Subject: Warehouse robot for our pilot sites

Hello,

We are a start-up that feeds parts and totes in small warehouses. Our pilot customers have aisles built for people, so we need a wheeled humanoid robot with two arms and five-finger hands. We must get the first units into users' hands before we can raise more money, so we can't wait long for tooling. After that we expect 60 a year.

The main job is totes, 400 mm wide, 300 mm deep and 8 kg full, held by their sides. The hands work between 900 and 1,400 mm above the floor, with 50 mm left between the robot's base and the shelf. With one hand it must also lift a 5 kg case off a pallet. The case's handle is then 400 mm above the floor and 150 mm in front of the base.

The aisles allow a base of 800 x 700 mm. Doors are 2.0 m high, and our goods lift leaves 300 kg for the robot. Floors are dry concrete with 5 degree ramps, in halls of up to 35 °C. It should drive at 1.2 m/s and work four hours on a charge. Our 48 V docks touch two pads on the robot's front, 112 mm apart and 116 mm above the floor. One person must be able to change the battery without lifting more than 15 kg at a time.

People walk all round it. It must notice them on every side and carry two emergency stops with buttons to IEC 60947-5-1. A stop must not make it drop a tote.

A machining and sheet-metal shop will build it with two fitters. No single tool may cost more than 5,000 dollars. We aim at a build cost of 45,000 dollars.

Regards

# The design

## What shelf and pallet ask of the shoulders

I set the arm at 256 mm from shoulder to elbow, 210 mm to the wrist and 144 mm to the hand's flange. The palm pad lies 76 mm beyond that. With 50 mm before the base, a tote's middle is about 605 mm ahead of the shoulders. A level hand then puts the wrist 385 mm ahead, and the arm reaches about 260 mm below the shoulder. For hands at 900 mm the shoulders must come down to 1,160 mm.

The pallet is harder. From shoulder to curled fingers the arm measures 739 mm. With the shoulders at 1,152 mm over an upright trunk, the handle is 933 mm away. The trunk must lean as well as sink.

| Choice | Taken | Rejected |
|---|---|---|
| Height | Leg with ankle, knee and hip | Column under an upright trunk: serves the totes, misses the pallet by 194 mm |
| Drive | Two sprung wheels, four castors | Rigid wheels: at a ramp's foot the floor drops 250 × tan 2.5° = 11 mm below them. Four omnidirectional wheels: two more drives to pay for |
| Arm | Seven axes | Six: once the palm is set, the elbow can't swing clear of a shelf post |
| Arm links | Sand castings | Die castings: tools far over 5,000 dollars. Milling: can't reach the hollow necks |
| Battery | Two 13.5 kg modules | One of 27 kg: over the lifting limit |

## A leg that folds over its own foot

Shank and thigh are 335 and 355 mm. With the shank 66° back and the thigh 60° forward, the hip moves less than 2 mm fore and aft, and the shoulders drop from 1,528 to 1,152 mm. Leaning the trunk 45° then brings the pallet's handle to 645 mm from the shoulder.

The price is a knee that stands 116 mm behind the base in the deepest crouch. The ankle stops at 66°, because at 75° the knee would make the robot 816 mm long, where the aisles allow 800: 816 − 335 × (sin 75° − sin 66°) = 798 mm.

The rear panel is cut down under the shank, which leaves 79 mm. That is enough for fingers, but a whole hand needs 100 mm. The controller therefore lets the leg fold only while the scanners find the space behind it clear, and halts it when someone steps in.

## Torque, axis by axis

Each joint of leg, waist and arms is a hollow cartridge: strain wave reducer with its own crossed roller bearing, frameless motor, two encoders and driver board. Each rated torque stays within motor torque × ratio × 0.7. Body masses are estimates, so the ankle and arm rows, less than a tenth below their ratings, must be reworked from weighed parts. The arm rows hold 5 kg at the palm pad with the arm level. A case hung from the curled fingers of a level hand would need (5×0.273 + 1.2×0.12)×9.81 = 15 N m at the wrist, over its rating, so the hand must point down.

| Axis | Needed, N m | Rated / peak |
|---|---|---|
| Ankle, straight leg at full lean | (61×0.75 + 8×1.2)×9.81×sin 66° = 496 | 550 / 820 |
| Knee, pallet pose | (37×0.555 + 10×0.15 + 5×0.86)×9.81 = 258 | 250 / 450 |
| Hip, trunk level | (37×0.35 + 8×0.9)×9.81 = 198 | 250 / 450 |
| Arm 1, 2 | (5×0.686 + 7.5×0.3)×9.81 = 56 | 60 / 110 |
| Arm 3, 4 | (5×0.43 + 3×0.22)×9.81 = 28 | 30 / 70 |
| Arm 5 to 7 | (5×0.22 + 1.2×0.12)×9.81 = 12 | 13 / 28 |
| Finger | 12.3 N × 38 mm = 0.47 | 70 N × 7 mm = 0.49 |
| Neck pitch | 1.7×9.81×0.06 = 1 | 3 / 7 |
| Wheel, loaded on the ramp | 258×9.81×(sin 5° + 0.015)×0.1 / 2 = 13 | 24 / 60 |

The waist takes the knee's cartridge because its bearing carries the trunk's tilting moment. One size for knee, hip and waist also helps the cost. In the shank's 106 × 156 mm neck, with 8 mm walls, the ankle's peak torque gives only about 5 MPa, where sand-cast A356 bears some 50 MPa in fatigue.

Knee and arm axis 1 run over their ratings at the pallet and the shelf, so the controller lets their brakes take long holds. These bear 3.2 × 160 = 512 N m at the knee and 0.7 × 160 = 112 N m at arm axis 1.

## Holding a tote through a stop

The palms squeeze the tote with about 87 N, an estimate. It holds if friction exceeds 78 / (2 × 87) = 0.45, so the palms carry rubber pads. At the shelf, weight and squeeze add up on arm axis 1, which rises by 30°: (4×0.605 + 7.5×0.3)×9.81×cos 30° + 87×0.605×sin 30° = 66 N m, over its rating but under its peak. In a stop the drives brake first, and contactors cut the power after 0.5 s. Spring-applied brakes lock wheels, leg, waist, shoulders and elbows. The three wrist axes have no disc brake, which keeps their barrels short; relays are to short their windings instead, but aren't in the model yet. With the hand in line with the forearm, the squeeze puts hardly any torque on them, but the tote's weight puts up to 39 N × 0.22 m = 8.6 N m on the wrist's pitch axis, so even with the relays the tote may sink slowly. The fingers' screw actuators lock themselves.

## Cables past joints that turn 140°

Twisted inside the knee's 33 mm sleeve, the cables would see 4,200° a metre, against 360° allowed. At knee and hip they therefore wind off a drum in a flat loop, like a clock spring. Its tightest radius is about 37 mm, an estimate, and 6 mm continuous-flex cable allows 30 mm. The waist spreads 90° over 300 mm, which is 300° a metre. Arm cables run through the hollow joints, and a slip ring feeds the hand. Axis 5 twists them 178° over about 0.12 m, or 1,500° a metre; cores rated for that must be found, or more free length given.

## The base as ballast, battery and dock

Battery at the rear and two 10 kg steel plates in front keep the mass low. The modules hold 48 × 54 = 2.6 kWh, so four hours allow 650 W on average. At 20 l/s the fan keeps the air over the 250 W computer about 11 K above the hall. Springs and its own weight press each drive wheel down with about 530 N, and 370 N at a ramp's foot, where 259 N of thrust needs a friction of 0.35.

## What the shop makes

| Pieces | Material | Process and what it asks |
|---|---|---|
| Frame, swing arms | S235 | Laser, weld; pivot bores reamed afterwards |
| Hood | DC01, 2 mm; tube rims | Laser, roll, bend, weld; one corner radius |
| Foot cover | 5052 | Laser, roll, weld |
| Shank, hip block, arm links | A356 | Sand cast over one core each, then bored; both arms share six patterns |
| Ankle brackets, thigh cheeks, torso frame, fingers | 6061 | Milled |
| Motor housings, hubs, arm bases | 6061 | Turned; stator bore and bearing seat in one chucking |
| Rotor shafts, stub axles | C45 | Turned |
| Cable drums and sleeves | Acetal | Milled |
| Deck, chest, back | ABS | Vacuum formed, with draft |
| Head and hand shells | Resin | Printed, no tool |

Reducers, motors, brakes, bearings, wheels, castors, battery, sensors and most electronics are bought. The driver boards of the joints and the hand boards are our own, as they must fit round the cable bores and into the palm.

## Two fitters, many benches

Cartridges, fingers, shank and hood are built and tested aside. The frame is filled first and the hood lowered over it. Leg, deck, waist, arms and head follow. The arm leads are connected in the open barrels before the covers go on, and those of the first joint through a window in the arm's base. For service, the switchgear slides out through the front hatch and the battery modules leave one by one at the rear.

## Check against the brief

| Target | Verdict |
|---|---|
| Hands at 900 to 1,400 mm | Met: about 890 to 1,790 mm |
| 8 kg tote | To be tested: the grip needs friction 0.45, and arm axis 1 runs over its rating at the shelf while it moves, so its mean torque over a cycle must be worked out |
| 5 kg case from the pallet | Reach met, with the hand pointing down; knee at 258 N m exceeds its rating while it moves, so the mean torque of repeated lifts is to be worked out and their heat tested |
| Base 800 × 700 mm | Met as drawn: 682 × 612 over the safety edge; in the deepest crouch the knee makes it 798 long, and tolerances must still be shown to fit the last 2 mm |
| 2.0 m doors | Met: 1.8 m |
| 300 kg | Not shown: 250 kg planned; the pieces' masses must be summed |
| 1.2 m/s, 5° ramps | Met: 1.5 m/s; 15 mm wheel travel for 11 |
| Four hours | To be tested: the average draw must stay below 650 W |
| 35 °C | To be tested: the computer's air reaches about 46 °C; joints and battery need a heat sum |
| Dock pads, 48 V | Met: 112 mm apart, 116 mm above the floor |
| 15 kg lifts | Met: 13.5 kg |
| People on every side | Missed: two 270° scanners on opposite corners look out at 295 mm; below that the contact edge is the only safety sensor, so someone lying down is noticed only by touch |
| Two emergency stops | Missed: there are two, on opposite corners and in 22.3 mm holes, but at 217 mm above the floor one must stoop to reach them; the parts list must also ask for IEC 60947-5-1 |
| Tote kept in a stop | Missed: it may sink at the wrists, slowly only with the relays, and nothing bears it if the pads slip |
| 60 a year, early first units | To be tested: no piece waits for a hard tool, but lead times and fitters' hours must be worked out |
| 5,000 dollars a tool | Not costed; castings, forming and printing serve it |
| 45,000 dollars | Not costed; two wheel drives, shared cartridges and shared patterns serve it |

The life of the cable loops, and of the arm cables that twist in the hollow joints, is also still to be tested.

Four changes still have to be worked out. The model has none of them, and they hold up its release:

1. Move both stop buttons up to the back, one at each side, within a standing person's reach and clear of arms and tote. Their leads must find room in the full cable drums.
2. Lower the scanners' view below 200 mm, so that they see someone lying down. This costs a slot round the hood, whose lower part must then be held by the base plate, and frame, battery, switchgear and speaker must no longer block the view through it.
3. Put spring-applied brakes on the wrist axes; the barrels grow, and the castings round them must be drawn anew.
4. Give each palm a ledge under the tote's rim, in case the pads slip, and try it on the customers' totes. It must suit their rims and leave the fingers free to curl.

design.py (build123d, millimetres) builds the pieces and their assembly, and ends with product, the parts list, where each made piece names the folder of its shop programs. Part 1 of 6:

FILE: design.py
"""Wheeled humanoid warehouse robot: differential chassis, folding leg, waist, neck, two seven-axis arms and two five-finger hands. x is forward, y to its left."""
import math
from bisect import bisect
from dataclasses import dataclass
from functools import cache
from itertools import accumulate

from build123d import *


# Bought units other than standard parts have the envelope and mounting of their class, not of one catalogue number

# ---- Screws: head diameter and height, pitch, clearance hole. Cap screws are 12.9, and all that go into metal get medium thread-locking compound.
CAP_HEAD = {2: (3.8, 2), 2.5: (4.5, 2.5), 3: (5.5, 3), 4: (7, 4), 5: (8.5, 5), 6: (10, 6), 8: (13, 8), 10: (16, 10)}  # ISO 4762
BUTTON_HEAD = {3: (5.7, 1.65), 4: (7.6, 2.2)}  # ISO 7380
SUNK_HEAD = {3: 6.7, 6: 13.4}  # ISO 10642
HEXAGON_HEAD = {6: (10, 4)}  # ISO 4017, threaded to the head
PITCH = {2: 0.4, 2.5: 0.45, 3: 0.5, 4: 0.7, 5: 0.8, 6: 1, 8: 1.25, 10: 1.5}
CLEAR = {2: 2.4, 2.5: 2.9, 3: 3.4, 4: 4.5, 5: 5.5, 6: 6.6, 8: 9, 10: 11}
CLINCH = {3: (4.2, 6.3, 1.5), 4: (5.4, 7.9, 2)}  # self-clinching nuts: hole, diameter, height
INSERT = (4, 5)  # M3 heat-set insert: hole, length
CORD = 1.5  # O-rings
SLIP = 0.04  # play of a pilot in its H7 seat, and of a bonded seat
K5, N7, H7 = 0.01, -0.02, 0.02  # bearing seats: on a shaft, pressed into a link, bonded into a warm motor housing
BONDED = 0.03  # a hole is reamed so much over for retaining compound
LEAD_IN = 0.4
DOWEL_HOLE = 3.98  # reamed for a pressed pin

# ---- Hood and deck
LENGTH, WIDTH, CORNER_R = 670, 600, 60
CORNER_X, CORNER_Y = LENGTH / 2 - CORNER_R, WIDTH / 2 - CORNER_R
SHEET, SKIRT_LOW, LEDGE_Z = 2, 35, 260
SEAM, SEAM_Z = 46, 208  # from the corner's tangent to the corner cover's edge; its lower edge
RIM_D, RIM_WALL = 12, 1.5  # a tube rounds the hood's top edge
RIM_Z, RIM_SEAM = LEDGE_Z + SHEET - RIM_D / 2, math.sqrt(SHEET * (RIM_D - SHEET))  # its middle, and how far from that a sheet meets it
SEAM_SCREWS_Z, SEAM_EDGE, LAP_T = (217, 244), 9, 4
GRILLE_X, GRILLE_Z, GRILLE_PITCH, GRILLE_SLOTS, GRILLE_WEB = -160, 192, 10, (3, 6, 9, 12, 15), 4  # rings of short arc slots
SOCKET_Z, SOCKET_W, SOCKET_H, SOCKET_DEEP = 101, 112, 46, 15
ISOLATOR_BAR, ISOLATOR_BODY, ISOLATOR_FLANGE, ISOLATOR_SCREWS = (88, 10, 5), (32, 28, 49.5), (76, 30, 4), [(-23, -9), (23, -9)]  # the bar's length, height and place; width, height and depth
SOCKET_GAP, SOCKET_WALL, SOCKET_SCREWS = 1.5, 3, [(GRILLE_X + x, -255) for x in (-18, 18)]  # the recess stands on the frame, and the hood comes down past it
STOP_Z, STOP_H, STOP_PANEL, STOP_WALL, WINDOW_PAST = 217, 54, 29, 4, 10
STOP_PLATE, STOP_SCREWS = (72, 50), [(-28, -10), (28, -10)]
STRIP_Z, STRIP_H = 134, 8
FRONT_HATCH = (264, 178, 155, (125, 125))  # width, height, middle, and its lower and upper screws' distance from the middle
REAR_HATCH = (342, 134, 177, (122, 164))
HATCH_GAP, CHARGE_Z, CONTACT_Y, CONTACT, CHARGE_SCREWS = 0.6, 116, 56, (48, 34, 1.5), 182
EDGE_T, EDGE_H = 6, 10  # the safety edge stands out further than any hard part
RISER_X, RISER_Y, RISER_CUT, RISER_TOP = 269, 221, 52, 322
WELL_DIAGONAL = RISER_X + RISER_Y - RISER_CUT + 10  # x + y along the inner edge of a lidar's well, just outside the riser
LIDAR_X, LIDAR_Y, LIDAR_Z = 280, 250, 215
EYE_Z, EYE_X, REAR_EYE_Y = 300, 238, 120  # chassis cameras; the rear one stands beside the shank's slot
DECK_TOP, DECK_WALL = 384, 3
DECK_RINGS = [(323, 327, 222, 247, 299), (336, 326, 221, 246, 298), (DECK_TOP, 266, 197, 182, 284)]  # z, then x and y of the two corners of each quarter
DECK_BLOCK_X, DECK_SCREW_Z, SLOT_Y = 170, 310, 68
NOTCH_Z = 272  # the rear riser is cut down behind the slot: 79 mm stay under the fully folded shank, where ISO 13854 asks 25 for fingers
LINER_FLOOR, LINER_SCREWS = (-250, -184), [(-218, -40), (-218, 40)]
FOOT_Y, FOOT_R, FOOT_RAIL = 195, 18, (12, 5)
FOOT_SIDE = [(-204, DECK_TOP), (-204, 411), (-88, 457), (26, 457), (67, 398), (67, DECK_TOP)]  # middle of the sheet
FOOT_SCREWS = [(x, y) for x in (-160, 30) for y in (-187, 187)]

# ---- Frame and running gear
BASE_LOW, BASE_TOP, FRAME_TOP, PLATE = 25, 45, 245, 10
WALL_Y, WALL_X, BULKHEAD_X = 155, 322, 72
TOP_SCREWS_X = (-215, -120, 120, 215)
LEDGE_SCREWS = [(x, y) for x in (-110, 110) for y in (-208, 208)]
CASTER_X, CASTER_Y, CASTER_H, CASTER_D, CASTER_TRAIL = 250, 236, 100, 65, 22
CASTER_HOLES = [(x, y) for x in (-30, 30) for y in (-27, 27)]
WHEEL_D, WHEEL_W, TRACK, WHEEL_PCD = 200, 50, 500, 30
WING_X, DRIVE_Y, DRIVE_PCD = 100, 205, 82  # edge of the base plate's wings; flange of the gear motors
PIVOT_X, PIVOT_Z, PIVOT_LUGS_Y, PIVOT_D, PIVOT_TUBE_D, PIVOT_BUSH = 165, 70, (180, 277), 16, 25, (18, 17, 24)  # bush: diameter, length, flange
PIVOT_TUBE_L = PIVOT_LUGS_Y[1] - PIVOT_LUGS_Y[0] - PLATE - 2.6
SWING, SHELF_Z, PIVOT_EYE = 5.2, 150, 22  # 15 mm each way at the wheel; the foot or the crest of a 5 degree ramp takes 11
# A spring gives 445 N, so a drive wheel bears about 530 N, and still 370 N at the ramp's foot, while three fifths of the weight stay on the castors
SPRING_Y, SPRING_D, SPRING_WIRE, SPRING_COILS, SPRING_FREE, SEAT_T = 190, 36, 4.5, 9, 122, 4
SPRING_FITTED = LEDGE_Z - SHELF_Z - PLATE - 2 * SEAT_T
SPRING_WAY, SPRING_CAP, SPRING_CAP_BOLTS = 42, (78, 44, 8), 60  # each spring drops through the top plate, and two long bolts draw its cap down
BAY_X, BALLAST_T, BALLAST_BOLT_Y = 205, 20, 124
PANEL_X, PANEL_Y, PANEL_Z, PANEL_T, PANEL_SCREWS, RAIL_Y = (92, 320), 128, 183, 6, [(308, -119), (308, 119)], 121  # it slides out through the front hatch
FAN, FAN_X, FAN_Z = (80, 38, 71.5), 150, 130  # width, depth, screw square
BATTERY_X, BATTERY_H, BATTERY_SCREWS, STACK_SCREWS = -197, 93, [(-315, -100), (-315, 100)], [(-315, -80), (-315, 80)]  # two modules: the lower is screwed to the base, the upper to the lower
WAY_Y, WAY_Z = 132, 212  # cable ways through the bulkheads
PORT_X, PORT_Z, PORT_D = 305, 128, 18  # and through the side walls
OVER_WHEEL = 234  # height of the cables that cross a drive wheel
TOP_Y, SADDLE, SADDLE_TAB, SADDLE_X = 225, (24, 9, 12, 1.5), 3, 50  # they lie in saddles on the top plate's edge: opening, width and wall of one
# Bought boxes: length, width, height; x, y and turn on the power panel
PANEL_UNITS = {"Charge relay": ((50, 26, 36), [(125, -86, 90)]), "Contactor": ((40, 40, 52), [(190, -88, 90), (255, -88, 90)]), "Terminal block": ((110, 30, 42), [(295, 0, 90)]),
               "Logic converter": ((120, 44, 38), [(170, 28, 0)]), "Safety relay": ((100, 36, 46), [(160, 82, 0)])}
CONTROLLER, WHEEL_DRIVER, RESISTOR, IMU, ARM_CONTROLLER = (180, 210, 80), (80, 70, 32), (80, 40, 22), (36, 30, 16), (36, 44, 40)
SIDE_UNIT_X, SIDE_UNIT_Z, IMU_X, RESISTOR_AT, EAR = 255, 150, 130, (-140, 232), 7

# ---- Leg
BODY_X, ANKLE_Z, SHANK, THIGH = -62, 353, 335, 355
KNEE_Z = ANKLE_Z + SHANK
HIP_Z = KNEE_Z + THIGH
LEG_Y, SHANK_R, KNEE_R, HIP_R = 62, 78, 89, 74
SHANK_Y, SHANK_NECK_Y, SHANK_SHOULDER, KNEE_BOSS_R = 64, 53, (212, 238), 74  # half widths below and above its sloped shoulder, and where that begins and ends
SHANK_WALL, SHANK_DRAFT, SHANK_EDGE = 8, 1, 3
SHANK_CAP, SHANK_CAP_SPIGOT, SHANK_CAP_PCD = (138, 6), 104, 121  # flange diameter and thickness; their openings carry the core, and the ankle's output is bolted through one
SPOT_FACE = (18, 2)  # under the heads of the ankle's output screws: diameter and depth
CHEEK_T, COVER_T, CHEEK_FLOOR, COVER_SCREW_SUNK = 22, 8, 10, 6.5
THIGH_SIDES = (79, 66)  # half depth at knee and hip
COVER_SCREWS = [(x * side, y) for x, y in ((62, 112), (58, 262)) for side in (-1, 1)]
BRACKET_T, BRACKET_R, BRACKET_FOOT, BRACKET_BOLTS = 60, 86, 20, [(x, y) for x in (-104, 104) for y in (32, 50)]
STUB_D, STUB_BORE, STUB_PCD, STUB_PILOT, RETAINER_PCD, LEG_BEARING = 40, 24, 32, 4, 74, (40, 62, 12)  # 6908
HIP_NECK_D, HIP_NECK = 110, 100
SERVICE_LOOP = 46  # radius of the slack behind the boards of knee and hip
BEND = 3.2  # radius of a cable's fixed bends, in diameters
# At knee and hip the trunk lies two by two, and unwinds from a drum in the left cheek like a clock spring. Heights are from that cheek's inner face
TRUNK_D, TRUNK_LANE, TRUNK_WAY, TRUNK_Z, FAN_Y = 6, 3.05, 12.6, 13.4, 38.5  # thickest cable; from the bundle's middle to a cable's; channel; the bundle's underside; where it fans out inside a link
TRUNK_BEND = BEND * TRUNK_D + TRUNK_LANE
LOOP_R, LOOP_WAY, LOOP_ROOMS = {"knee": 48, "hip": 50}, 52, (83, 68)  # the loops' radius with the leg straight; half width of the pocket, and its radius at knee and hip
DRUM_R, DRUM_Z, DRUM_TURN, DRUM_WALL, DRUM_TONGUE, DRUM_HUB = 37, (10.5, 25.5), 160, 2.5, 10, 3  # rim; both faces; how far its channel turns; the tongue for the tie; thickness under the screws
DRUM_CLOCK, DRUM_SCREWS = {"knee": 135, "hip": 300}, [(0, -9.1), (0, 9.1)]  # where the channel leaves the axis, with the leg straight
SLEEVE_D, SLEEVE_BORE, SLEEVE_TOP, SLEEVE_TAB = 23.7, 20, 12.5, (-20, -18)
HEAD_RECESS, TIE = (42, 2.5), (3.6, 1)  # the stub's screws lie under the drum: diameter, depth; a cable tie's width and thickness
MOUNT, MOUNT_LEAN, MOUNT_PITCH, MOUNT_SCREWS = (30, 20), 20, 22, [(-11, 0), (11, 0)]  # two mounts hold the trunk in the middle of the thigh
WAIST_D, WAIST_SPIGOT, WAIST_BASE, WAIST_PCD = 118, (102, 20, 0.1), 137, 76  # collar of the waist's hub, its spigot's diameter, length and play, and the housing's length and screw circle

# ---- Torso and head. Rows: z, half width, depth to the front, depth to the back, fullness front and back
SHOULDER_Y, SHOULDER_Z, SHOULDER_RISE = 252, 1528, 30
TORSO = [(1115, 54, 54, 54, 2, 2), (1120, 74, 74, 74, 2.1, 2.1), (1127, 90, 89, 90, 2.4, 2.5), (1141, 101, 99, 102, 2.5, 2.7), (1166, 108, 105, 107, 2.5, 2.8), (1240, 134, 114, 114, 2.4, 3), (1320, 176, 122, 123, 2.3, 3),
         (1370, 197, 126, 128, 2.3, 3), (1410, 201, 125, 128, 2.3, 3), (1450, 188, 118, 123, 2.3, 3), (1480, 164, 106, 113, 2.3, 3), (1510, 126, 88, 94, 2.3, 2.7), (1535, 89, 71, 76, 2.2, 2.4), (1552, 63, 59, 61, 2, 2)]
SHELL_LOW, SHELL_TOP, SHELL_GAP, SHELL_WALL, SHELL_DRAFT, ARM_HOLE = TORSO[1][0], TORSO[-1][0], 0.5, 3, 3, 86
BACK_FLAT, SEAM_STRIP = 105, (1150, 1405, 16, 2.5)  # the strip behind each side seam: from and to in z, width, thickness
CHEST_PANEL, PANEL_CORNER = [(0, 1428), (100, 1484), (82, 1508), (56, 1526), (0, 1528)], 7  # half outline in y and z: the ends and middles of its arcs
NAPE_Z, NAPE_LEAN, NAPE_HOLE = 1477, 32, 27  # a facet runs from the back's flat up to the neck, with a small hole so far along it
SHELL_SCREW_Y, SHELL_SCREWS_Z, CHEST_EYE_Z = {1: 124, -1: 100}, (1335, 1370), 1360
FRAME_DEEP, FRAME_WALL, PEDESTAL_Z, CARRIER_SCREWS = 90, 14, 1476, [(-54, 1335), (54, 1335)]
FRAME_FOOT, ARM_PAD, ARM_CONVERTER = 52, 54, (62, 58, 34)  # half widths of the frame's faces for waist and arms; a half brick with its heat sink
HEAD = [(1561, 50, 52, 46, 2.3, 2.2), (1576, 69, 77, 63, 2.6, 2.2), (1598, 84, 95, 80, 2.7, 2.3), (1635, 92, 102, 94, 2.6, 2.3), (1680, 95, 101, 100, 2.4, 2.3), (1800, 93, 96, 100, 2.3, 2.3)]
CROWN, HEAD_WALL, NECK_Z, HEAD_EYE_Z = 85, 2.5, 1650, 1716
VISOR = [(0, 1616, 0), (40, 1618, 40), (74, 1708, 6), (44, 1735, 45)]
HEAD_SCREWS, SKULL_SCREWS, HEAD_FRAME_X = [(-50, 1756), (50, 1756)], [(-22, 1690), (22, 1690)], 52
SERVO_D, SERVO_L, SERVO_EARS, SERVO_PCD, NECK_T, NECK_POST_T = 46, 54, 58, 18, 3, 8
NECK_RING_D, NECK_DISH, NECK_COLUMN, NECK_BALL, NECK_TOP, NECK_WALL = 106, 112, (46, 79, 20), 87, 1612, 2  # dish and ball have their centre on the pitch axis; the column's depth, width and corner radius
COLLAR_D, COLLAR_BORE, COLLAR_H = 98, 92, 7
CAMERA, CAMERA_HOLES = (90, 25, 25), 45

# ---- Arms
BASE_TO_SHOULDER, UPPER_ARM, FOREARM, WRIST = 240, 256, 210, 144
ARM_BASE, ARM_BASE_D, ARM_BASE_PCD, ARM_BASE_T = 135, 107, 94, 8
STAND_OUT, PILOT, FLOOR = 5, 2, 5  # an output stands out of its housing, and enters the next link
COLLAR, GASKET, SPIGOT = 6, 2.5, 10  # output hub of a roll joint
HUB_RING_W, HUB_RING_PLAY, HUB_ROW, HUB_PIN = 1.6, 0.2, 5.5, (3.5, 10)  # the black ring lies clear in a rebate; from the link's end to its screws and spring pins
HUB = COLLAR + GASKET + SPIGOT
CAST_WALL, LUG_WALL, CORE_PAST, LEAD_ROOM, BOARD_T, SPACER, CAP_SPIGOT = 4, 10, 6, 11.5, 1.6, 2.5, 5
ARM_FEED, ARM_CORE, BUS_PAIR = 4.2, 2.2, 2  # PTFE cores: 6 mm2 up to the arm's controller, 1.5 mm2 behind its fuses
BASE_WINDOW, BASE_WINDOW_Z, ARM_SOCKET_Z = (40, 34, 8), 30, 20  # over the controller's socket: width, height, corner radius
ARM_RUNS = [(-1, 0), (-1, 1), (1, 2), (-1, 3), (3, 4), (4, 5), (5, 6)]  # pairs of supply cores, from board to board, counted from 0; -1 is the controller
ARM_RANGE = (178, 130, 178, 135, 178, 128, 360)
ARM_POSE = {"right": (1, 122, 104, 91, 0, -2, 0), "left": (-20, -104, -92, -65, -21, -6, 5)}

# ---- Hands: z along the fingers from the tool flange, y out of the palm; the left hand has its thumb at +x
ADAPTER_T, KNUCKLE_Z, PALM_BACK, PALM_FLOOR, PALM_SEATS = 4, 108, -16, -12, -14.5  # the frame's back, its floor, and the seats of the screws in it
FINGERS = {"index": (21, "short"), "middle": (1, "long"), "ring": (-19, "long"), "little": (-39, "short")}
PALM_NECK, PALM_NECK_END = -18, 36  # toward the wrist the frame is thicker: its back there, and where that ends
PALM_X, FINGER_FAN = -9, 2.5  # the middle of the palm, and the angle by which each finger spreads from the next
PHALANX, FINGER_W, FINGER_SLOT, PIN = 38, 12, 6.6, 2
TIPS, TIP_W, TIP_EDGE, TIP_SHOULDER, LINK_SLOT = {"short": 34, "long": 44}, 10, 4, 8.6, 2.7
BASE_W, BASE_SLOT, BASE_BACK, BASE_NOSE = 16, FINGER_W + 0.4, -13.5, 4  # each digit stands on a base of its own
CURL, LINK_R = 80, 6
SEGMENT_R, SEGMENT_W, SEGMENT_SPARE, SEGMENT_PIN_R = 7, 6, 15, 4  # pitch radius, face width, degrees beyond each end of the curl, and radius of its dowels
SEGMENT_PINS = [(-SEGMENT_PIN_R * math.cos(math.radians(a)), -SEGMENT_PIN_R * math.sin(math.radians(a))) for a in (SEGMENT_SPARE, CURL - SEGMENT_SPARE)]
RACK_W, RACK_END, RACK_EYE, CLEVIS = 3, 2, (-9.4, -14.6), (6, 4.4)  # from the knuckle, with the finger straight
LINK_ROOT = (LINK_R * math.cos(math.radians(CURL / 2)), -LINK_R * math.sin(math.radians(CURL / 2)))
LINK_TIP = (-LINK_ROOT[0], PHALANX + LINK_ROOT[1])
PUSHER_NOSE, PUSHER_L, PUSHER_SCREWS = -17, 40, (-24, -50)  # from the knuckle
BASE_HEEL, CHEEK_Z = PUSHER_NOSE - PUSHER_L + 1, -14
SWING_X, SWING_Y, SWING_Z, THUMB_REACH, THUMB_Z = 5, 5, 34, 40, 99
HORN_D, HORN_PCD, THUMB_ARM, JOURNAL_D, THUMB_POST, THUMB_POST_SCREWS = 14, 10, 4, 4, (44, 50), (41.8, 47)  # the thumb's second bearing
THUMB_LEAN, THUMB_CURL, THUMB_POSE = 11, 28, 12
# Rows: z, from and to in x, from and to in y, fullness
THUMB_COVER = [(-61, -9.8, 9.8, -15.6, 5, 5), (-46, -11, 11, -16.6, 6, 3.2), (-24, -11, 11, -16.6, 8, 3.2), (-6, -10.4, 10.4, -15.8, 11, 4), (4, -9.8, 9.8, -14, 11, 4), (12, -9, 9, -11, 9, 4)]
THENAR = [(8, 16, 28, -2, 12, 2.2), (20, 14, 38, -4, 15, 2.6), (SWING_Z - 1, 14, 46, -4.5, 16, 3)]
PALM = [(ADAPTER_T, -26, 25, -24, 24, 2.2), (14, -30, 25, -23, 23, 2.6), (32, -37, 26, -21, 22, (2.6, 3.6)), (52, -46, 28, -20, 22, (3, 6)), (75, -49, 30, -19, 21, (3.6, 8)), (94, -51, 32, -19, 17, (4, 9)), (112, -51, 33, -19, 10, (6, 9))]
PALM_SEAM, PALM_WALL, PALM_SCREWS_X, PALM_SCREWS_Z = -5, 1.5, (10, -28), {"back": 68, "palm": 84}
PALM_RIB = (5, 22)  # a rib runs back from each of the palm's bosses, between two actuators: width and length
PALM_END = 102  # the palm ends short of the back, so that the fingers can curl past it
KNUCKLE_RIB, KNUCKLE_NOTCH = (7, 66), (5, 7)  # radius and length of a rib; radius and depth of the notch between two
# The palm's pad lies on a flat that leans toward the fingers, so that a wall meets it before fingertips and adapter
FINGER_PAD, PALM_PAD, PALM_PAD_AT, PALM_PAD_LEAN = (10, 14, 1.5), (54, 30, 3), (PALM_X, 18.5, 76), 8
WRIST_SCREWS, SWING_SCREWS_Z, HAND_BOARD, HAND_BOARD_AT, HAND_BOARD_HOLES = [(-9, -9), (9, -9)], (16, 28), (22, 36), (-13, 31.5), (-14.5, 14.5)
FINGER_LEADS = [[(-4, -6.5, 43), (-4, -6.5, 35), (2, -9, 35), (16, -9, 35)], [(-4, -6.5, 43)], [(-20, -6.5, 43)], [(-22, -6.5, 43), (-33, -6.5, 45)]]  # from the board toward each actuator


@dataclass(frozen=True)
class Size:
    """One size of joint cartridge. z = 0 is the reducer's output face, and all else lies below it"""
    name: int
    link_d: float
    case: tuple  # reducer: diameter, length, flange thickness, nose diameter
    case_bolts: tuple  # circle, thread, count, length
    output: tuple  # diameter, flange thickness, width of the wave generator
    output_bolts: tuple
    can: tuple  # motor housing: diameter, flange thickness, rear room
    stator: tuple  # diameter, length, bore
    bearing: tuple  # number, bore, diameter, width
    tube: tuple  # diameter, bore, bore of the rotor shaft
    brake: tuple  # diameter, length, screw circle, thread
    board: tuple  # name, screw circle, thread
    ratio: int
    torque: tuple  # rated and peak, N m; the reducer passes 70% of the motor's work
    washer: tuple  # wave washer on the front bearing: thickness, fitted height

    seat_z = property(lambda s: -s.case[1] - s.can[1])
    stator_z = property(lambda s: -s.case[1] - 2.5 - s.stator[1])
    bearing_z = property(lambda s: s.stator_z - 1.5 - s.bearing[3])
    bulkhead_z = property(lambda s: s.bearing_z - 1.5)
    brake_z = property(lambda s: s.bulkhead_z - s.brake[1])
    end_z = property(lambda s: s.brake_z - 6)
    board_z = property(lambda s: s.end_z - BOARD_T)
    room_d = property(lambda s: s.can[0] + 2)
    in_leg = property(lambda s: s.board[0] == "Leg")
    grommet_d = property(lambda s: s.tube[0] + 6)
    wave_z = property(lambda s: s.output[2] - s.case[1])  # the wave generator's face, on which the front bearing stands
    magnet_r = property(lambda s: BOARDS[s.board[0]][1] / 2 + 3)  # of the board's two sensors, and so of the rings that they read
    code_r = property(lambda s: s.magnet_r + 2.75)


S14 = Size(14, 60, (55, 22, 8, 43), (49, 2.5, 4, 16), (34, 10, 7), (25, 4, 4, 10), (42, 3, 31), (38, 12, 22), (6801, 12, 21, 5), (8, 7, 9), (0, 0, 0, 0), ("Wrist", 36, 2), 100, (13, 28), (0.25, 1.5))
S17 = Size(17, 68, (62, 21, 8, 50), (56, 2.5, 8, 16), (40, 10, 8), (31, 4, 8, 10), (49, 3, 39), (45, 20, 26), (6802, 15, 24, 5), (10, 8, 11.5), (38, 8, 33, 2), ("Arm", 44, 2), 120, (30, 70), (0.3, 1.5))
S20 = Size(20, 80, (70, 28, 11, 57), (64, 3, 8, 20), (48, 12, 9), (37, 5, 8, 12), (56, 3, 39), (52, 20, 30), (6803, 17, 26, 5), (12, 10, 13.5), (38, 12, 33, 2), ("Arm", 44, 2), 160, (60, 110), (0.35, 1.5))
S40 = Size(40, 134, (126, 44, 20, 105), (116, 5, 8, 35), (88, 18, 14), (66, 8, 8, 20), (102, 5, 84), (94, 20, 56), (6805, 25, 37, 7), (18, 16, 20), (72, 12, 56, 4), ("Leg", 93, 3), 160, (250, 450), (0.5, 2))
S50 = Size(50, 165, (157, 50, 22, 132), (145, 6, 8, 35), (110, 20, 16), (84, 10, 8, 25), (124, 5, 84), (115, 25, 70), (6805, 25, 37, 7), (18, 16, 20), (80, 17, 62, 4), ("Leg", 93, 3), 160, (550, 820), (0.5, 2))
BOARDS = {"Wrist": (42, 10, S14), "Arm": (49, 14, S20), "Leg": (100, 20, S40)}  # diameter, middle hole
# Each motor lead runs straight from the stator to its pad, outside the code ring: radius, hole in the board, diameter of the lead, hole in the bulkhead
MOTOR_LEADS = {"Wrist": (14, 1.15, 1.5, 2.4), "Arm": (17.5, 1.75, 2.2, 3.2), "Leg": (38.5, 2.5, 2.7, 4.2)}  # PTFE wire of 0.5, 1 and 2 mm2
LEAD_ANGLES, BRAKE_ANGLE = (0, 90, 180), 135
TERMINALS, TERMINAL_H = {"Wrist": (10.5, 9.25), "Arm": (12, 12)}, 5  # a board's terminal for plus, with minus opposite; height with two ring lugs
TERMINAL_HOLES = (3.2, 4.3)  # plus is M3 and minus M4, so that the lugs can't be swapped
LEG_SOCKET, LEG_PLUG_L = (20, -27), 16  # mouth of the leg board's keyed XT30 socket, which faces -x; room for its plug
WAVE_FLAT, BRAKE_FLAT, RING_STEP = 1, 0.5, 0.6  # on the rotor shaft: depth of the two driving flats at each end, and the step for the code ring
HUB_SCREWS = {S14: 8, S17: 12, S20: 16}
TUBE_PAST, SLIP_RING, SLIP_RING_STUB = 0.5, (6.9, 14, 3.5), 3  # the cable tube ends behind the board; capsule: diameter, length, diameter of its shaft; length of the shaft's head
HAND_FUSE = (7, 2.8, -5)  # length, thickness, and its place beside that shaft
PITCH_JOINTS = {S20: (16, 38, 36), S17: (14, 34, 32), S14: (12, 31, 29)}  # from the arm's middle to the output face and to the lug's face; the lug's radius

# Arm links: x along the link from the pitch axis, y along that axis. Rows: x, y0, y1, half thickness, fullness.
# Each has the size of its roll joint, that of its pitch joint, and the distance from the pitch axis to the roll joint's output face.
UPPER_ROLL, FORE_ROLL, WRIST_PAD = 154, 124, (9, 1.5)
# A lug's neck is thicker at its floor, and at its sides, where it carries the arm's moment: so much at its first three rows. Each core stays 10 high or more
NECKS = {"Upper arm": (3.5, (14, 12, 7)), "Forearm": (1.5, (11, 8, 6)), "Flange link": (0, (4, 4, 4))}
BARREL_LINKS = {
    "Shoulder link": (S20, S20, BASE_TO_SHOULDER - ARM_BASE, [(-85, -40, 40, 40, 2), (-68, -48, 29, 35, 2), (-52, -63, 17, 33, 2.3), (-36, -72, 8, 31, 2.8), (-10, -71, 7, 30, 3)]),
    "Elbow link": (S17, S17, UPPER_ARM - UPPER_ROLL, [(-84, -34, 34, 34, 2), (-70, -38, 25, 28.5, 2), (-50, -53, 10, 26.5, 2.3), (-31, -63, 6, 26, 2.8), (-10, -62, 5, 25, 3)]),
    "Wrist link": (S14, S14, FOREARM - FORE_ROLL, [(-68, -30, 30, 30, 2), (-56, -35, 22, 26, 2), (-42, -44, 11, 25, 2.3), (-27, -50, 4, 23, 2.8), (-10, -49, 3, 22, 3)])}
LUG_LINKS = {
    "Upper arm": (S17, S20, UPPER_ROLL, [(10, 15, 37, 35, 3.6), (36, 15, 37, 30, 3.4), (48, 9, 37, 29.5, 2.8), (62, -6, 35, 29.5, 2.2), (76, -25, 34, 32, 2), (90, -34, 34, 34, 2)]),
    "Forearm": (S14, S17, FORE_ROLL, [(10, 13, 33, 29, 3.4), (32, 13, 33, 25.5, 3.2), (42, 7, 33, 25, 2.6), (53, -7, 31, 24.5, 2.2), (66, -25, 30, 26, 2), (90, -30, 30, 30, 2)]),
    "Flange link": (S14, S14, WRIST - HUB, [(10, 11, 30, 22, 3.2), (28, 11, 30, 22, 3), (39, 5, 30, 24, 2.6), (51, -8, 30, 25, 2.2), (64, -23, 30, 28, 2), (80, -30, 30, 30, 2)])}


# ---------------------------------------------------------------- Lofted bodies
def rib(x, y0, y1, z0, z1, n, mid, slope, side):
    """The outline across X at x: y0 to y1 wide at height mid, z0 to z1 high. n: 2 an ellipse, 3 full, 6 nearly square; (above, below) if they differ. Both halves lean in from mid by slope, the draft."""
    y, half, edges = (y0 + y1) / 2, (y1 - y0) / 2, []
    for high, power in zip((z1 - mid, z0 - mid), n if isinstance(n, tuple) else (n, n)):
        if abs(high) < 1e-6:
            edges.append(Edge.make_line((x, y1, mid), (x, y0, mid)))
            continue
        lean = min(slope * abs(high), 0.6 * half)
        turns = [k * math.pi / 400 for k in range(401)]
        rise = [abs(math.sin(t)) ** (2 / power) if 0 < k < 400 else 0 for k, t in enumerate(turns)]
        fine = [Vector(x, y + (half - lean * r) * math.copysign(abs(math.cos(t)) ** (2 / power), math.cos(t)), mid + high * r) for t, r in zip(turns, rise)]
        run = [0, *accumulate((b - a).length for a, b in zip(fine, fine[1:]))]
        spots = [(bisect(run, s := run[-1] * k / 12) - 1, s) for k in range(1, 12)]
        points = [fine[0], *(fine[i] + (fine[i + 1] - fine[i]) * ((s - run[i]) / (run[i + 1] - run[i])) for i, s in spots), fine[-1]]
        ways = [Vector(0, -lean, way * high).normalized() * (run[-1] / 12) for way in (1, -1)]
        edges.append(Edge.make_spline(points, ways, parameters=list(range(13)), scale=False))
    return Wire([edges[side < 0], Edge.make_line((x, y0, mid), (x, y1, mid))] if side else edges)


def rounded(s, depth, how):
    """Rows that close the end s over depth: a "dome", a barrel about "y" or "z" (which narrows at its tip, for draft), or "flat" with an edge of that radius."""
    x, y0, y1, z0, z1, n, mid = s
    y, out = (y0 + y1) / 2, []
    for f in (0.12, 0.2, 0.3, 0.4, 0.5, 0.6, 0.7, 0.8, 0.87, 0.93, 0.97, 0.99, 1):
        fy, fz = {"dome": (f, f), "y": (1, f), "z": (f, 1 - (1 - f) ** 4 * 1.3), "flat": (1, 1)}[how]
        edge = abs(depth) * (1 - f) * (how == "flat")
        out.append((x + depth * (1 - math.sqrt(1 - f * f)), y + (y0 - y) * fy + edge, y + (y1 - y) * fy - edge, mid + (z0 - mid) * fz + edge, mid + (z1 - mid) * fz - edge, n, mid))
    return out


def even(rows):
    """Rows at even steps, on curves that pass through the given ones and never overshoot them: a loft through uneven sections bulges."""
    flat = [(*r[:5], *(r[5] if isinstance(r[5], tuple) else (r[5], r[5])), r[6]) for r in rows]
    steps = [math.hypot(b[0] - a[0], max(abs(v - u) for u, v in zip(a[1:5], b[1:5]))) for a, b in zip(flat, flat[1:])]
    rates = [[(v - u) / h for u, v in zip(a, b)] for a, b, h in zip(flat, flat[1:], steps)]
    slopes = [rates[0], *([2 * p * q / (p + q) if p * q > 0 else 0 for p, q in zip(a, b)] for a, b in zip(rates, rates[1:])), rates[-1]]
    out, count = [], min(max(round(sum(steps) / 15), 20), 40)
    for i in range(count):
        s, k = i * sum(steps) / (count - 1), 0
        while k < len(steps) - 1 and s > steps[k]:
            s, k = s - steps[k], k + 1
        t, h = s / steps[k], steps[k]
        r = [(1 + 2 * t) * (1 - t) ** 2 * a + t * (1 - t) ** 2 * h * p + t * t * (3 - 2 * t) * b + t * t * (t - 1) * h * q for a, b, p, q in zip(flat[k], flat[k + 1], slopes[k], slopes[k + 1])]
        out.append((*r[:5], (r[5], r[6]), r[7]))
    return out


def laid(rows, wall, start, end, past):
    rows = [(*r[:5], r[5] if len(r) > 5 else 2.5, r[6] if len(r) > 6 else (r[3] + r[4]) / 2) for r in rows]
    if wall:
        slope = lambda k, i: (rows[min(k + 1, len(rows) - 1)][i] - rows[max(k - 1, 0)][i]) / (rows[min(k + 1, len(rows) - 1)][0] - rows[max(k - 1, 0)][0])
        rows = [(r[0], *(r[i] + wall * math.hypot(1, slope(k, i)) * (1 if i % 2 else -1) for i in range(1, 5)), *r[5:]) for k, r in enumerate(rows)]
    for way, how in ((1, start), (-1, end)):
        first, rest = (rows[0], rows[1:]) if way > 0 else (rows[-1], rows[-2::-1])
        first = (first[0] + way * (wall if how else -past * bool(wall)), *first[1:])
        rows = ((rounded(first, way * max(how[0] - wall, 1), how[1]) if how else [first]) + rest)[::way]
    return even(rows)


def ribs(rows, wall=0.0, start=None, end=None, side=0, past=1.0, draft=1.5, at=Plane.XY):
    """The sections of a smooth solid along X through rows (x, y0, y1, z0, z1, n, mid); n and mid may be left off; mid = z0 (a flat bottom) is for solid bodies with square or dome ends only.
    start, end: (depth, "dome", "y", "z" or "flat") closes that end inside the first or last x, round or with an edge radius, and the next row lies further in than depth; None cuts it square and leaves it open.
    With wall: the room inside, which runs past an open end. side: 1 or -1 gives only what lies above or below mid; a room then reaches 1 past it, so that a half shell is the one less the other. at: where X, Y and Z lie."""
    rows = [(*r[:6], r[6] - side * bool(wall)) for r in laid(rows, wall, start, end, past)]
    near = [(rows[max(k - 1, 0)], rows[min(k + 1, len(rows) - 1)]) for k in range(len(rows))]
    steep = [min(math.hypot(1, max(abs(b[1] - a[1]), abs(b[2] - a[2])) / (b[0] - a[0])), 4) for a, b in near]
    return [at * rib(*r, math.tan(math.radians(draft)) * s, side) for r, s in zip(rows, steep)]


def body(*table, **how):
    return Solid.make_loft(ribs(*table, **how))


# ---------------------------------------------------------------- Sketches and features that many pieces use
UP, DOWN = (Align.CENTER, Align.CENTER, Align.MIN), (Align.CENTER, Align.CENTER, Align.MAX)
CUT, FLIP, HERE = Mode.SUBTRACT, Rot(180, 0, 0), Location()
UPRIGHT = Plane(origin=(0, 0, 0), x_dir=(0, 0, 1), z_dir=(1, 0, 0))  # lofts that rise along z and part into front and back


def facing(origin, z, x=None):
    """A place whose z axis points along z."""
    return Location(Plane(origin=origin, x_dir=x, z_dir=z))


def ring(circle, count, z=0.0, start=0.0):
    return [Rot(0, 0, start + 360 * k / count) * Pos(circle / 2, 0, z) for k in range(count)]


def spots(points, z=0.0, on=HERE):
    return [on * Pos(x, y, z) for x, y in points]


def square(x, y):
    return [(u, v) for u in (-x, x) for v in (-y, y)]


def outline(points):
    """A polygon; a third number rounds that corner."""
    with BuildSketch() as sketch:
        Polygon(*[p[:2] for p in points[::1 if sum(a[0] * b[1] - a[1] * b[0] for a, b in zip(points, points[1:] + points[:1])) > 0 else -1]], align=None)
        for x, y, radius in (p for p in points if len(p) > 2 and p[2]):
            fillet(sketch.vertices().sort_by_distance((x, y, 0))[0], radius)
    return sketch.sketch


def both_sides(half):
    return half + [(-p[0], *p[1:]) for p in half[::-1] if p[0]]


def oblong(x0, x1, y0, y1, radius=0):
    return outline([(x0, y0, radius), (x1, y0, radius), (x1, y1, radius), (x0, y1, radius)])


def prism(sketch, low, high, plane=Plane.XY, mode=Mode.ADD):
    extrude(plane.offset(low) * sketch, amount=high - low, dir=plane.z_dir, mode=mode)


def block(x0, x1, y0, y1, z0, z1, mode=Mode.ADD):
    with Locations(((x0 + x1) / 2, (y0 + y1) / 2, (z0 + z1) / 2)):
        Box(abs(x1 - x0), abs(y1 - y0), abs(z1 - z0), mode=mode)


def boss(places, d, height):
    with Locations(*places):
        Cylinder(d / 2, height, align=UP)


def drill(places, d, depth):
    """Holes that run down the z axis of each place."""
    with Locations(*places):
        Cylinder(d / 2, depth, align=DOWN, mode=CUT)


def seat(place, d, depth):
    """A fitted bore with its lead-in."""
    add(place * turned([(0, 1), (d + 2 * LEAD_IN, 1), (d + 2 * LEAD_IN, 0), (d, -LEAD_IN), (d, -depth), (0, -depth)], 0), mode=CUT)


def countersink(places, d=3):
    head = SUNK_HEAD[d]
    for at in places:
        add(at * turned([(0, 1), (head + 2, 1), (CLEAR[d], (CLEAR[d] - head) / 2), (CLEAR[d], -5 * d / 3), (0, -5 * d / 3)], 0), mode=CUT)


def turned(profile, edge=0.3):
    """A solid of revolution about z from (diameter, z) corners; square outside corners are chamfered by edge."""
    points = [Vector(d / 2, z) for d, z in profile]
    hand = math.copysign(1, sum(a.cross(b).Z for a, b in zip(points, points[1:] + points[:1])))
    corners = []
    for a, b, c in zip(points[-1:] + points, points, points[1:] + points[:1]):
        u, v = (b - a).normalized(), (c - b).normalized()
        broken = edge and b.X > 0 and u.cross(v).Z * hand > 0.99 and min((b - a).length, (c - b).length) > 2.5 * edge
        corners += [b - u * edge, b + v * edge] if broken else [b]
    with BuildPart() as piece:
        revolve(Plane.XZ * outline([(p.X, p.Y) for p in corners]), Axis.Z)
    return piece.part


def sleeve(bore, d, low, high, edge=0.3):
    return turned([(bore, low), (d, low), (d, high), (bore, high)], edge)


def folded(path, t, radius, low, high):
    """Sheet of thickness t that stands along z on a middle line, bent at each corner with that inside radius."""
    points = [Vector(p) for p in path]
    ways = [(b - a).normalized() for a, b in zip(points, points[1:])]
    sides = {1: [], -1: []}
    for p, u, v in zip(points, ways[:1] + ways, ways + ways[-1:]):
        out, turn = Vector(-(u + v).Y, (u + v).X) * (t / 2 / (1 + u.dot(v))), u.cross(v).Z
        for side, corners in sides.items():
            corners.append(((p + out * side).X, (p + out * side).Y, 0 if abs(turn) < 1e-6 else radius + t * (turn * side < 0)))
    prism(outline(sides[-1] + sides[1][::-1]), low, high)


# ---------------------------------------------------------------- Standard parts
def socketed(profile, key, top, depth):
    with BuildPart() as piece:
        add(turned(profile, 0))
        with BuildSketch(Plane.XY.offset(top)):
            RegularPolygon(key / 2, 6, major_radius=False)
        extrude(amount=-depth, mode=CUT)
    return piece.part


def shank(d, length):
    return [(0, -length), (0.76 * d, -length), (d, 0.12 * d - length)]


def make_cap_screw(d, length):
    head, high = CAP_HEAD[d]
    return socketed(shank(d, length) + [(d, 0), (head, 0), (head, high), (0, high)], {2: 1.5, 2.5: 2, 3: 2.5, 4: 3, 5: 4, 6: 5, 8: 6, 10: 8}[d], high, 0.55 * high)


def make_button_screw(d, length):
    head, high = BUTTON_HEAD[d]
    return socketed(shank(d, length) + [(d, 0), (head, 0), (0.9 * head, 0.4 * high), (0.45 * head, high), (0, high)], {3: 2, 4: 2.5}[d], high, 0.6 * high)


def make_sunk_screw(d, length):
    return socketed(shank(d, length) + [(d, (d - SUNK_HEAD[d]) / 2), (SUNK_HEAD[d], 0), (0, 0)], {3: 2, 6: 4}[d], 0, 0.43 * d)


def make_hexagon_bolt(d, length):
    key, high = HEXAGON_HEAD[d]
    with BuildPart() as piece:
        add(turned(shank(d, length) + [(d, 0), (0, 0)], 0))
        with BuildSketch():
            RegularPolygon(key / 2, 6, major_radius=False)
        extrude(amount=high)
    return piece.part


def make_tapping_screw(d, length):
    with BuildPart() as piece:
        add(turned([(0, -length), (0.2 * d, -length), (d, 0.8 * d - length), (d, 0), (1.9 * d, 0), (1.9 * d, 0.48 * d), (1.25 * d, 0.83 * d), (0, 0.83 * d)], 0))
        block(-0.45 * d, 0.45 * d, -0.3, 0.3, 0.4 * d, d, CUT)
        block(-0.3, 0.3, -0.45 * d, 0.45 * d, 0.4 * d, d, CUT)
    return piece.part


def make_dowel(d, length):
    return sleeve(0, d, 0, length, 0.1 * d)


def make_spring_pin(d, length):
    """ISO 8752, drawn closed and a little tight in its hole."""
    return sleeve(0.57 * d, d + 0.04, -length, 0, 0.25)


def make_clinch_nut(d):
    hole, outer, height = CLINCH[d]
    return turned([(d, -0.9), (hole, -0.9), (hole, 0), (outer, 0), (outer, height), (d, height)], 0)


def make_insert():
    return sleeve(3, INSERT[0], -INSERT[1], 0, 0)


def make_o_ring(bore):
    with BuildPart() as piece:
        Torus((bore + CORD) / 2, CORD / 2)
    return piece.part


def make_grommet(bore, hole, length):
    return turned([(bore, 1), (hole + 3, 1), (hole + 3, 0), (hole + 0.3, 0), (hole + 0.3, 0.5 - length), (bore, 0.5 - length)], 0)


def raceway(d, width):
    return [(d, 0), (d, 0.35 * width), (d + 0.3 * width, width / 2), (d, 0.65 * width), (d, width)]


def make_inner_ring(bore, d, width):
    return turned([(bore, width), (bore, 0), *raceway(bore + 0.32 * (d - bore), width)])


def make_outer_ring(bore, d, width):
    return turned([(d, width), (d, 0), *raceway(bore + 0.32 * (d - bore) + 0.1, width)])


# ---------------------------------------------------------------- Joint cartridges
def case_bolts(s, z):
    return ring(s.case_bolts[0], s.case_bolts[2], z, 180 / s.case_bolts[2])


def output_bolts(s, z):
    return ring(s.output_bolts[0], s.output_bolts[2], z, 180 / s.output_bolts[2])


def hub_row(s, count):
    return [at * Rot(0, 90, 0) for at in ring(s.link_d - 0.6, count, HUB - SPIGOT + HUB_ROW, 180 / count)]


def hub_screws(s):
    """Radial screws that hold a link against the shoulder of the output hub."""
    return hub_row(s, HUB_SCREWS[s])


def hub_pins(s):
    """Two spring pins clock the link and carry the torque. They are punched through to free it."""
    return hub_row(s, 2)


def roller_race(s, gap):
    d, middle, half = s.output[0] + gap, -STAND_OUT - s.output[1] / 2, s.output[1] / 4
    return [(d, middle + half), (d + 2 * half, middle), (d, middle - half)]


def make_reducer_case(s):
    """Circular spline and outer ring of the crossed roller bearing, with a pilot for the motor housing."""
    d, length, flange, nose = s.case
    bore, pilot = s.output[0] + 0.2, s.stator[0] - SLIP
    with BuildPart() as piece:
        add(turned([(bore, -STAND_OUT), *roller_race(s, 0.2), (bore, -length - 1.5), (pilot, -length - 1.5), (pilot, -length), (d - SLIP, -length), (d - SLIP, flange - length), (nose, flange - length), (nose, -STAND_OUT)], 0))
        drill(case_bolts(s, flange - length), CLEAR[s.case_bolts[1]], flange)
    return piece.part


def make_flexspline(s):
    """Output flange, inner ring of the crossed roller bearing and flexible cup, with a sliding seat for the rotor's front bearing and its wave washer, and a seat for the cable tube."""
    (d, flange, _), (_, _, bearing, width), tube = s.output, s.bearing, s.tube[0] + SLIP
    rim, shoulder = s.wave_z + 0.5, s.wave_z + width + s.washer[1]
    with BuildPart() as piece:
        add(turned([(s.tube[1], 0), (d - 0.8, 0), (d - SLIP, -LEAD_IN), *roller_race(s, -SLIP), (d - SLIP, -s.case[1]), (d - 2, -s.case[1]), (d - 2, -flange), (bearing + 5, -flange), (bearing + 5, rim),
                    (bearing + 2 * LEAD_IN, rim), (bearing + H7, rim + LEAD_IN), (bearing + H7, shoulder), (tube + 2 * LEAD_IN, shoulder), (tube, shoulder + LEAD_IN), (tube, -1), (s.tube[1], -1)], 0))
        drill(output_bolts(s, 0), s.output_bolts[1], flange - 2)
    return piece.part

def flatted(d, flat):
    """The section of a shaft with two flats of that depth."""
    with BuildSketch() as sketch:
        Circle(d / 2)
        Rectangle(2 * d, d - 2 * flat, mode=Mode.INTERSECT)
    return sketch.sketch


def make_wave_generator(s):
    """Driven by the shaft's flats, and shut in between their ends and the front bearing."""
    hub, d = s.bearing[1] + 4.5, s.output[0] - 2.2
    with BuildPart() as piece:
        add(turned([(0, -s.case[1]), (d, -s.case[1]), (d, s.wave_z - 0.5), (hub, s.wave_z - 0.5), (hub - 1.7, s.wave_z), (0, s.wave_z)]))
        prism(flatted(s.bearing[1] + 2.5 + SLIP, WAVE_FLAT), -s.case[1], s.wave_z, mode=CUT)
    return piece.part


def motor_leads(kind, z, hand=1):
    return [Rot(0, 0, hand * angle) * Pos(MOTOR_LEADS[kind][0], 0, z) for angle in LEAD_ANGLES]


def brake_lead(kind, hand=1):
    """The brake's pair runs straight to its two pads, as the motor's leads do."""
    return 0, hand * (2 - BOARDS[kind][2].brake[0] / 2)


def terminals(kind, hand=1):
    x, y = TERMINALS[kind]
    return [(x, -hand * y), (-x, hand * y)]


def brake_screws(s, z):
    return ring(s.brake[2], 2, z, BRAKE_ANGLE)


def make_motor_housing(s):
    (d, _, room), top, (_, _, bearing, width) = s.can, -s.case[1], s.bearing
    with BuildPart() as piece:
        add(turned([(s.stator[0], top), (s.case[0] - 0.3, top), (s.case[0] - 0.3, s.seat_z), (d, s.seat_z), (d, s.end_z + SPACER), (room, s.end_z + SPACER), (room, s.bulkhead_z), (bearing - 3, s.bulkhead_z),
                    (bearing - 3, s.bearing_z), (bearing + H7, s.bearing_z), (bearing + H7, s.bearing_z + width), (s.stator[0] - 3, s.bearing_z + width), (s.stator[0] - 3, s.stator_z), (s.stator[0], s.stator_z)]))
        drill(case_bolts(s, top), CLEAR[s.case_bolts[1]], s.can[1])
        drill(motor_leads(s.board[0], s.bearing_z + width), MOTOR_LEADS[s.board[0]][3], width + 1.5)
        drill([at * FLIP for at in ring(s.board[1], 2, s.end_z + SPACER, 45)], s.board[2], 2 * s.board[2] + 4)
        if s.brake[1]:
            drill(brake_screws(s, s.bearing_z + width), s.brake[3], width + 1.5)
    return piece.part


def make_stator(s):
    return sleeve(s.stator[2], s.stator[0] - SLIP, s.stator_z, s.stator_z + s.stator[1])


def make_rotor(s):
    return sleeve(s.bearing[1] + 2.5 + SLIP, s.stator[2] - 1, s.stator_z, s.stator_z + s.stator[1], 0)


def shaft_flats(s):
    """Diameter, depth and ends of the flats for the wave generator and for the brake's disc."""
    return [(s.bearing[1] + 2.5, WAVE_FLAT + SLIP, -s.case[1], s.wave_z)] + [(s.bearing[1], BRAKE_FLAT + SLIP, s.brake_z - 0.5, s.bulkhead_z - 0.6)] * bool(s.brake[1])


def make_rotor_shaft(s):
    """It runs in two bearings, one against each end of its collar. The rear one locates it; the front one's outer ring floats, and a wave washer on it preloads both and takes up the tolerances of the stack."""
    _, d, _, width = s.bearing
    top, step, end, shoulder, neck = s.wave_z + width, s.brake_z - 0.5, s.brake_z - 2, s.bearing_z + width, d - 2 * RING_STEP
    with BuildPart() as piece:
        add(turned([(s.tube[2], top), (d + K5, top), (d + K5, s.wave_z), (d + 2.5, s.wave_z), (d + 2.5, shoulder), (d + K5, shoulder), (d + K5, step), (neck, step), (neck, end), (s.tube[2], end)]))
        for size, flat, low, high in shaft_flats(s):
            for side in (-1, 1):
                block(-d, d, side * (size / 2 - flat), side * d, low, high, CUT)
    return piece.part


def make_wave_washer(s):
    """Three waves, drawn a little into the bearing and the seat that they press on."""
    (t, high), d, bite = s.washer, s.bearing[2], 0.1
    swing = (high - t) / 2 + bite
    rims = [Edge.make_spline([(r * math.cos(a), r * math.sin(a), (high - t) / 2 + swing * math.cos(3 * a)) for a in (k * math.pi / 12 for k in range(24))], periodic=True) for r in (0.4 * d, d / 2 - 0.2)]
    with BuildPart() as piece:
        add(Solid.extrude(Face.make_surface_from_curves(*rims), (0, 0, t)))
    return piece.part


def make_cable_tube(s):
    return sleeve(s.tube[1], s.tube[0], s.board_z - TUBE_PAST, -1, 0)


def make_tube_bush(s):
    """In the board's middle hole: it carries the tube's rear end, and so centres the magnet ring on its sensor."""
    bore, hole = s.tube[0] + 0.1, BOARDS[s.board[0]][1]
    return turned([(bore, BOARD_T), (hole, BOARD_T), (hole, 0), (hole + 2, 0), (hole + 2, -1), (bore, -1)])


def make_slip_ring():
    """The capsule's case, bonded into the rear end of the last joint's cable tube."""
    d, length, stub = SLIP_RING
    return turned([(stub + 0.1, 0), (d, 0), (d, length), (0, length), (0, length - 2), (stub + 0.1, length - 2)], 0)


def make_slip_ring_shaft():
    d, length, stub = SLIP_RING
    return turned([(0, -SLIP_RING_STUB), (d, -SLIP_RING_STUB), (d, -0.1), (stub, -0.1), (stub, length - 2.1), (0, length - 2.1)], 0)


def make_slip_ring_holder():
    """In place of the tube's bush: it carries the tube, and holds the slip ring's shaft still."""
    bore, hole, stub, end = S14.tube[0] + 0.1, BOARDS["Wrist"][1] - SLIP, SLIP_RING[0] + 0.1, -TUBE_PAST - SLIP_RING_STUB
    return turned([(bore, BOARD_T), (hole, BOARD_T), (hole, 0), (12, 0), (12, end), (stub, end), (stub, -TUBE_PAST - 0.5), (bore, -TUBE_PAST - 0.5)])


def make_hand_fuse():
    length, t, y = HAND_FUSE
    with BuildPart() as piece:
        block(-length / 2, length / 2, y - t / 2, y + t / 2, -t, 0)
    return piece.part


def make_brake(s):
    """Coil, springs and armature round the disc as one body"""
    d, length, circle, thread = s.brake
    bore, top = s.bearing[1] + 7, s.bulkhead_z
    with BuildPart() as piece:
        add(turned([(bore, top), (d, top), (d, s.brake_z), (bore, s.brake_z), (bore, top - 3), (circle - 2.5 * thread, top - 3), (circle - 2.5 * thread, top - 1), (bore, top - 1)], 0))
        drill(brake_screws(s, top), CLEAR[thread], length)
        drill(motor_leads(s.board[0], top), MOTOR_LEADS[s.board[0]][3] + 0.5, length)
    return piece.part


def make_brake_disc(s):
    """A friction disc that floats on the shaft's flats."""
    hub, d, top = s.bearing[1] + 6, s.brake[2] - 2.5 * s.brake[3] - 0.6, s.bulkhead_z
    with BuildPart() as piece:
        add(turned([(0, top - 1.1), (d, top - 1.1), (d, top - 2.9), (hub, top - 2.9), (hub, s.brake_z), (0, s.brake_z)], 0))
        prism(flatted(s.bearing[1] + K5 + SLIP, BRAKE_FLAT), s.brake_z, top, mode=CUT)
    return piece.part


def make_motor_encoder_ring(s):
    """Its rim carries a reflective track with an index. It is read by light, so the output's ring is the only magnet near the board."""
    bore, d, top = s.bearing[1] - 2 * RING_STEP + SLIP, 2 * s.code_r + 3, s.brake_z - 0.5
    return turned([(bore, top), (d, top), (d, top - 3.2), (d - 6, top - 3.2), (d - 6, top - 1.5), (bore, top - 1.5)], 0)


def make_output_encoder_ring(s):
    return sleeve(s.tube[0] + SLIP, 2 * s.magnet_r + 1, s.brake_z - 4.6, s.brake_z - 2.4, 0)


def make_driver_board(kind):
    """Its bridge and terminals face away from the motor, and the two encoder chips toward it."""
    d, hole, s = BOARDS[kind]
    with BuildPart() as piece:
        add(sleeve(hole, d, 0, BOARD_T, 0))
        drill(ring(s.board[1], 2, BOARD_T, -45), s.board[2] + 0.2, BOARD_T)
        drill(motor_leads(kind, BOARD_T, -1), MOTOR_LEADS[kind][1], BOARD_T)
        if kind in TERMINALS:
            for at, size in zip(spots(terminals(kind, -1), BOARD_T), TERMINAL_HOLES):
                drill([at], size, BOARD_T)
    return piece.part


def make_board_spacer(thread):
    return sleeve(thread + 0.2, 2 * thread, 0, SPACER, 0)


def make_joint_seal(s):
    """Drawn free: the lip presses on the output, and the rim in the link's bore."""
    lip, rim = s.output[0] - 0.6, s.case[0] + 0.6
    return turned([(lip, -PILOT - 0.3), (s.link_d - 1, -PILOT - 0.3), (s.link_d - 1, -STAND_OUT), (rim, -STAND_OUT), (rim, -STAND_OUT - 4), (s.case[0] - 5, -STAND_OUT - 4),
                   (s.case[0] - 5, 0.5 - STAND_OUT), (lip, -PILOT - 1)], 0)


def make_output_hub(s):
    d, hole, floor, shoulder = s.link_d, s.grommet_d, COLLAR - HUB_RING_PLAY, HUB - SPIGOT
    rebate = d - 2 * HUB_RING_W - HUB_RING_PLAY
    with BuildPart() as piece:
        add(turned([(hole, 0), (s.output[0], 0), (s.output[0], -PILOT), (d, -PILOT), (d, floor), (rebate, floor), (rebate, shoulder), (d - 8 - SLIP, shoulder), (d - 8 - SLIP, HUB),
                    (d - 20, HUB), (d - 20, FLOOR), (hole, FLOOR)], LEAD_IN))
        drill(output_bolts(s, FLOOR), CLEAR[s.output_bolts[1]], FLOOR)
        drill(hub_screws(s), 3, 11)
        drill(hub_pins(s), HUB_PIN[0], 11)
    return piece.part


def make_hub_ring(s):
    return sleeve(s.link_d - 2 * HUB_RING_W, s.link_d, 0, GASKET, 0)


def cartridge_seat(s, at):
    """In a link: the bore and the tapped shoulder for the cartridge whose output face is at that place."""
    seat(at * Pos(0, 0, -STAND_OUT), s.case[0], -STAND_OUT - s.seat_z)
    drill([at * bolt for bolt in case_bolts(s, s.seat_z)], s.case_bolts[1], 2.5 * s.case_bolts[1] + 2)


def output_seat(s, at, floor):
    """In a link: the pilot and the screw holes for a cartridge's output."""
    seat(at * Pos(0, 0, -PILOT) * FLIP, s.output[0], PILOT)
    drill([at * bolt for bolt in output_bolts(s, floor)], CLEAR[s.output_bolts[1]], floor)


def hub_screw_holes(s, at):
    countersink([at * screw for screw in hub_screws(s)])
    drill([at * pin * Pos(0, 0, 1) for pin in hub_pins(s)], HUB_PIN[0], 6)


def hub_socket(s, at):
    seat(at * Pos(0, 0, HUB - SPIGOT) * FLIP, s.link_d - 8, SPIGOT + 0.5)
    hub_screw_holes(s, at)


# ---------------------------------------------------------------- Arms
def base_bolts(z):
    return ring(ARM_BASE_PCD, 4, z, 45)


def make_joint_base():
    """Houses the first joint and the controller of an arm. The joint's leads hang out of the window while it goes in, and are plugged in through it."""
    top, shoulder, d = ARM_BASE - STAND_OUT, ARM_BASE + S20.seat_z, S20.link_d
    with BuildPart() as piece:
        add(turned([(d - 7, 0), (ARM_BASE_D, 0), (ARM_BASE_D, ARM_BASE_T), (d, ARM_BASE_T), (d, top), (S20.case[0], top), (S20.case[0], shoulder), (S20.room_d, shoulder), (S20.room_d, shoulder - 8), (d - 7, shoulder - 8)], LEAD_IN))
        drill(base_bolts(ARM_BASE_T), CLEAR[6], ARM_BASE_T)
        drill(ring(ARM_BASE_PCD, 2, ARM_BASE_T, 90), 4.1, ARM_BASE_T)
        drill(case_bolts(S20, shoulder), S20.case_bolts[1], 8)
        with BuildSketch(Plane.YZ), Locations((0, BASE_WINDOW_Z)):
            RectangleRounded(*BASE_WINDOW)
        extrude(amount=d, mode=CUT)
    return piece.part


def link_loft(rows, wall=0.0):
    return body([(x, y0, y1, -half, half, n, 0) for x, y0, y1, half, n in rows], wall, draft=0)


def round_row(x, d):
    return (x, -d / 2, d / 2, d / 2, 2)


def pitch_place(s):
    return facing((0, PITCH_JOINTS[s][0], 0), (0, 1, 0), (-1, 0, 0))


def roll_place(x):
    return facing((x, 0, 0), (1, 0, 0), (0, 1, 0))


def barrel_back(s):
    return Pos(0, 0, s.board_z - LEAD_ROOM) * FLIP


@cache
def barrel_casting(name):
    """The outside of a link that ends in a pitch joint's barrel, and its core."""
    roll, s, length, rows = BARREL_LINKS[name]
    d, back, end = s.link_d, s.board_z - LEAD_ROOM, HUB - SPIGOT - length
    with BuildPart() as outside:
        add(pitch_place(s) * Rot(0, 0, 180) * sleeve(0, d, back, -STAND_OUT, 0))
        add(link_loft([round_row(end, roll.link_d), *rows]))
    with BuildPart() as core:
        add(link_loft([round_row(end - CORE_PAST, roll.link_d - 4), round_row(rows[0][0], roll.link_d - 4), *rows[1:]], CAST_WALL))
        add(pitch_place(s) * Rot(0, 0, 180) * turned([(0, 0), (d + 2, 0), (d + 2, s.seat_z - 9), (s.room_d - 4, s.seat_z - 14), (0, s.seat_z - 14)], 0), mode=CUT)  # seat and shoulder stay whole
        add(pitch_place(s) * Rot(0, 0, 180) * turned([(0, back - CORE_PAST), (s.room_d, back - CORE_PAST), (s.room_d, s.seat_z + 2), (s.case[0] - 4, s.seat_z + 2), (s.case[0] - 4, CORE_PAST - STAND_OUT), (0, CORE_PAST - STAND_OUT)], 0))
    return outside.part, core.part


def make_barrel_link(name):
    roll, s, length, _ = BARREL_LINKS[name]
    outside, core = barrel_casting(name)
    with BuildPart() as piece:
        add(outside)
        add(core, mode=CUT)
        cartridge_seat(s, pitch_place(s))
        seat(pitch_place(s) * barrel_back(s), cover_bore(s), CAP_SPIGOT + 0.2)
        hub_socket(roll, roll_place(-length))
    return piece.part
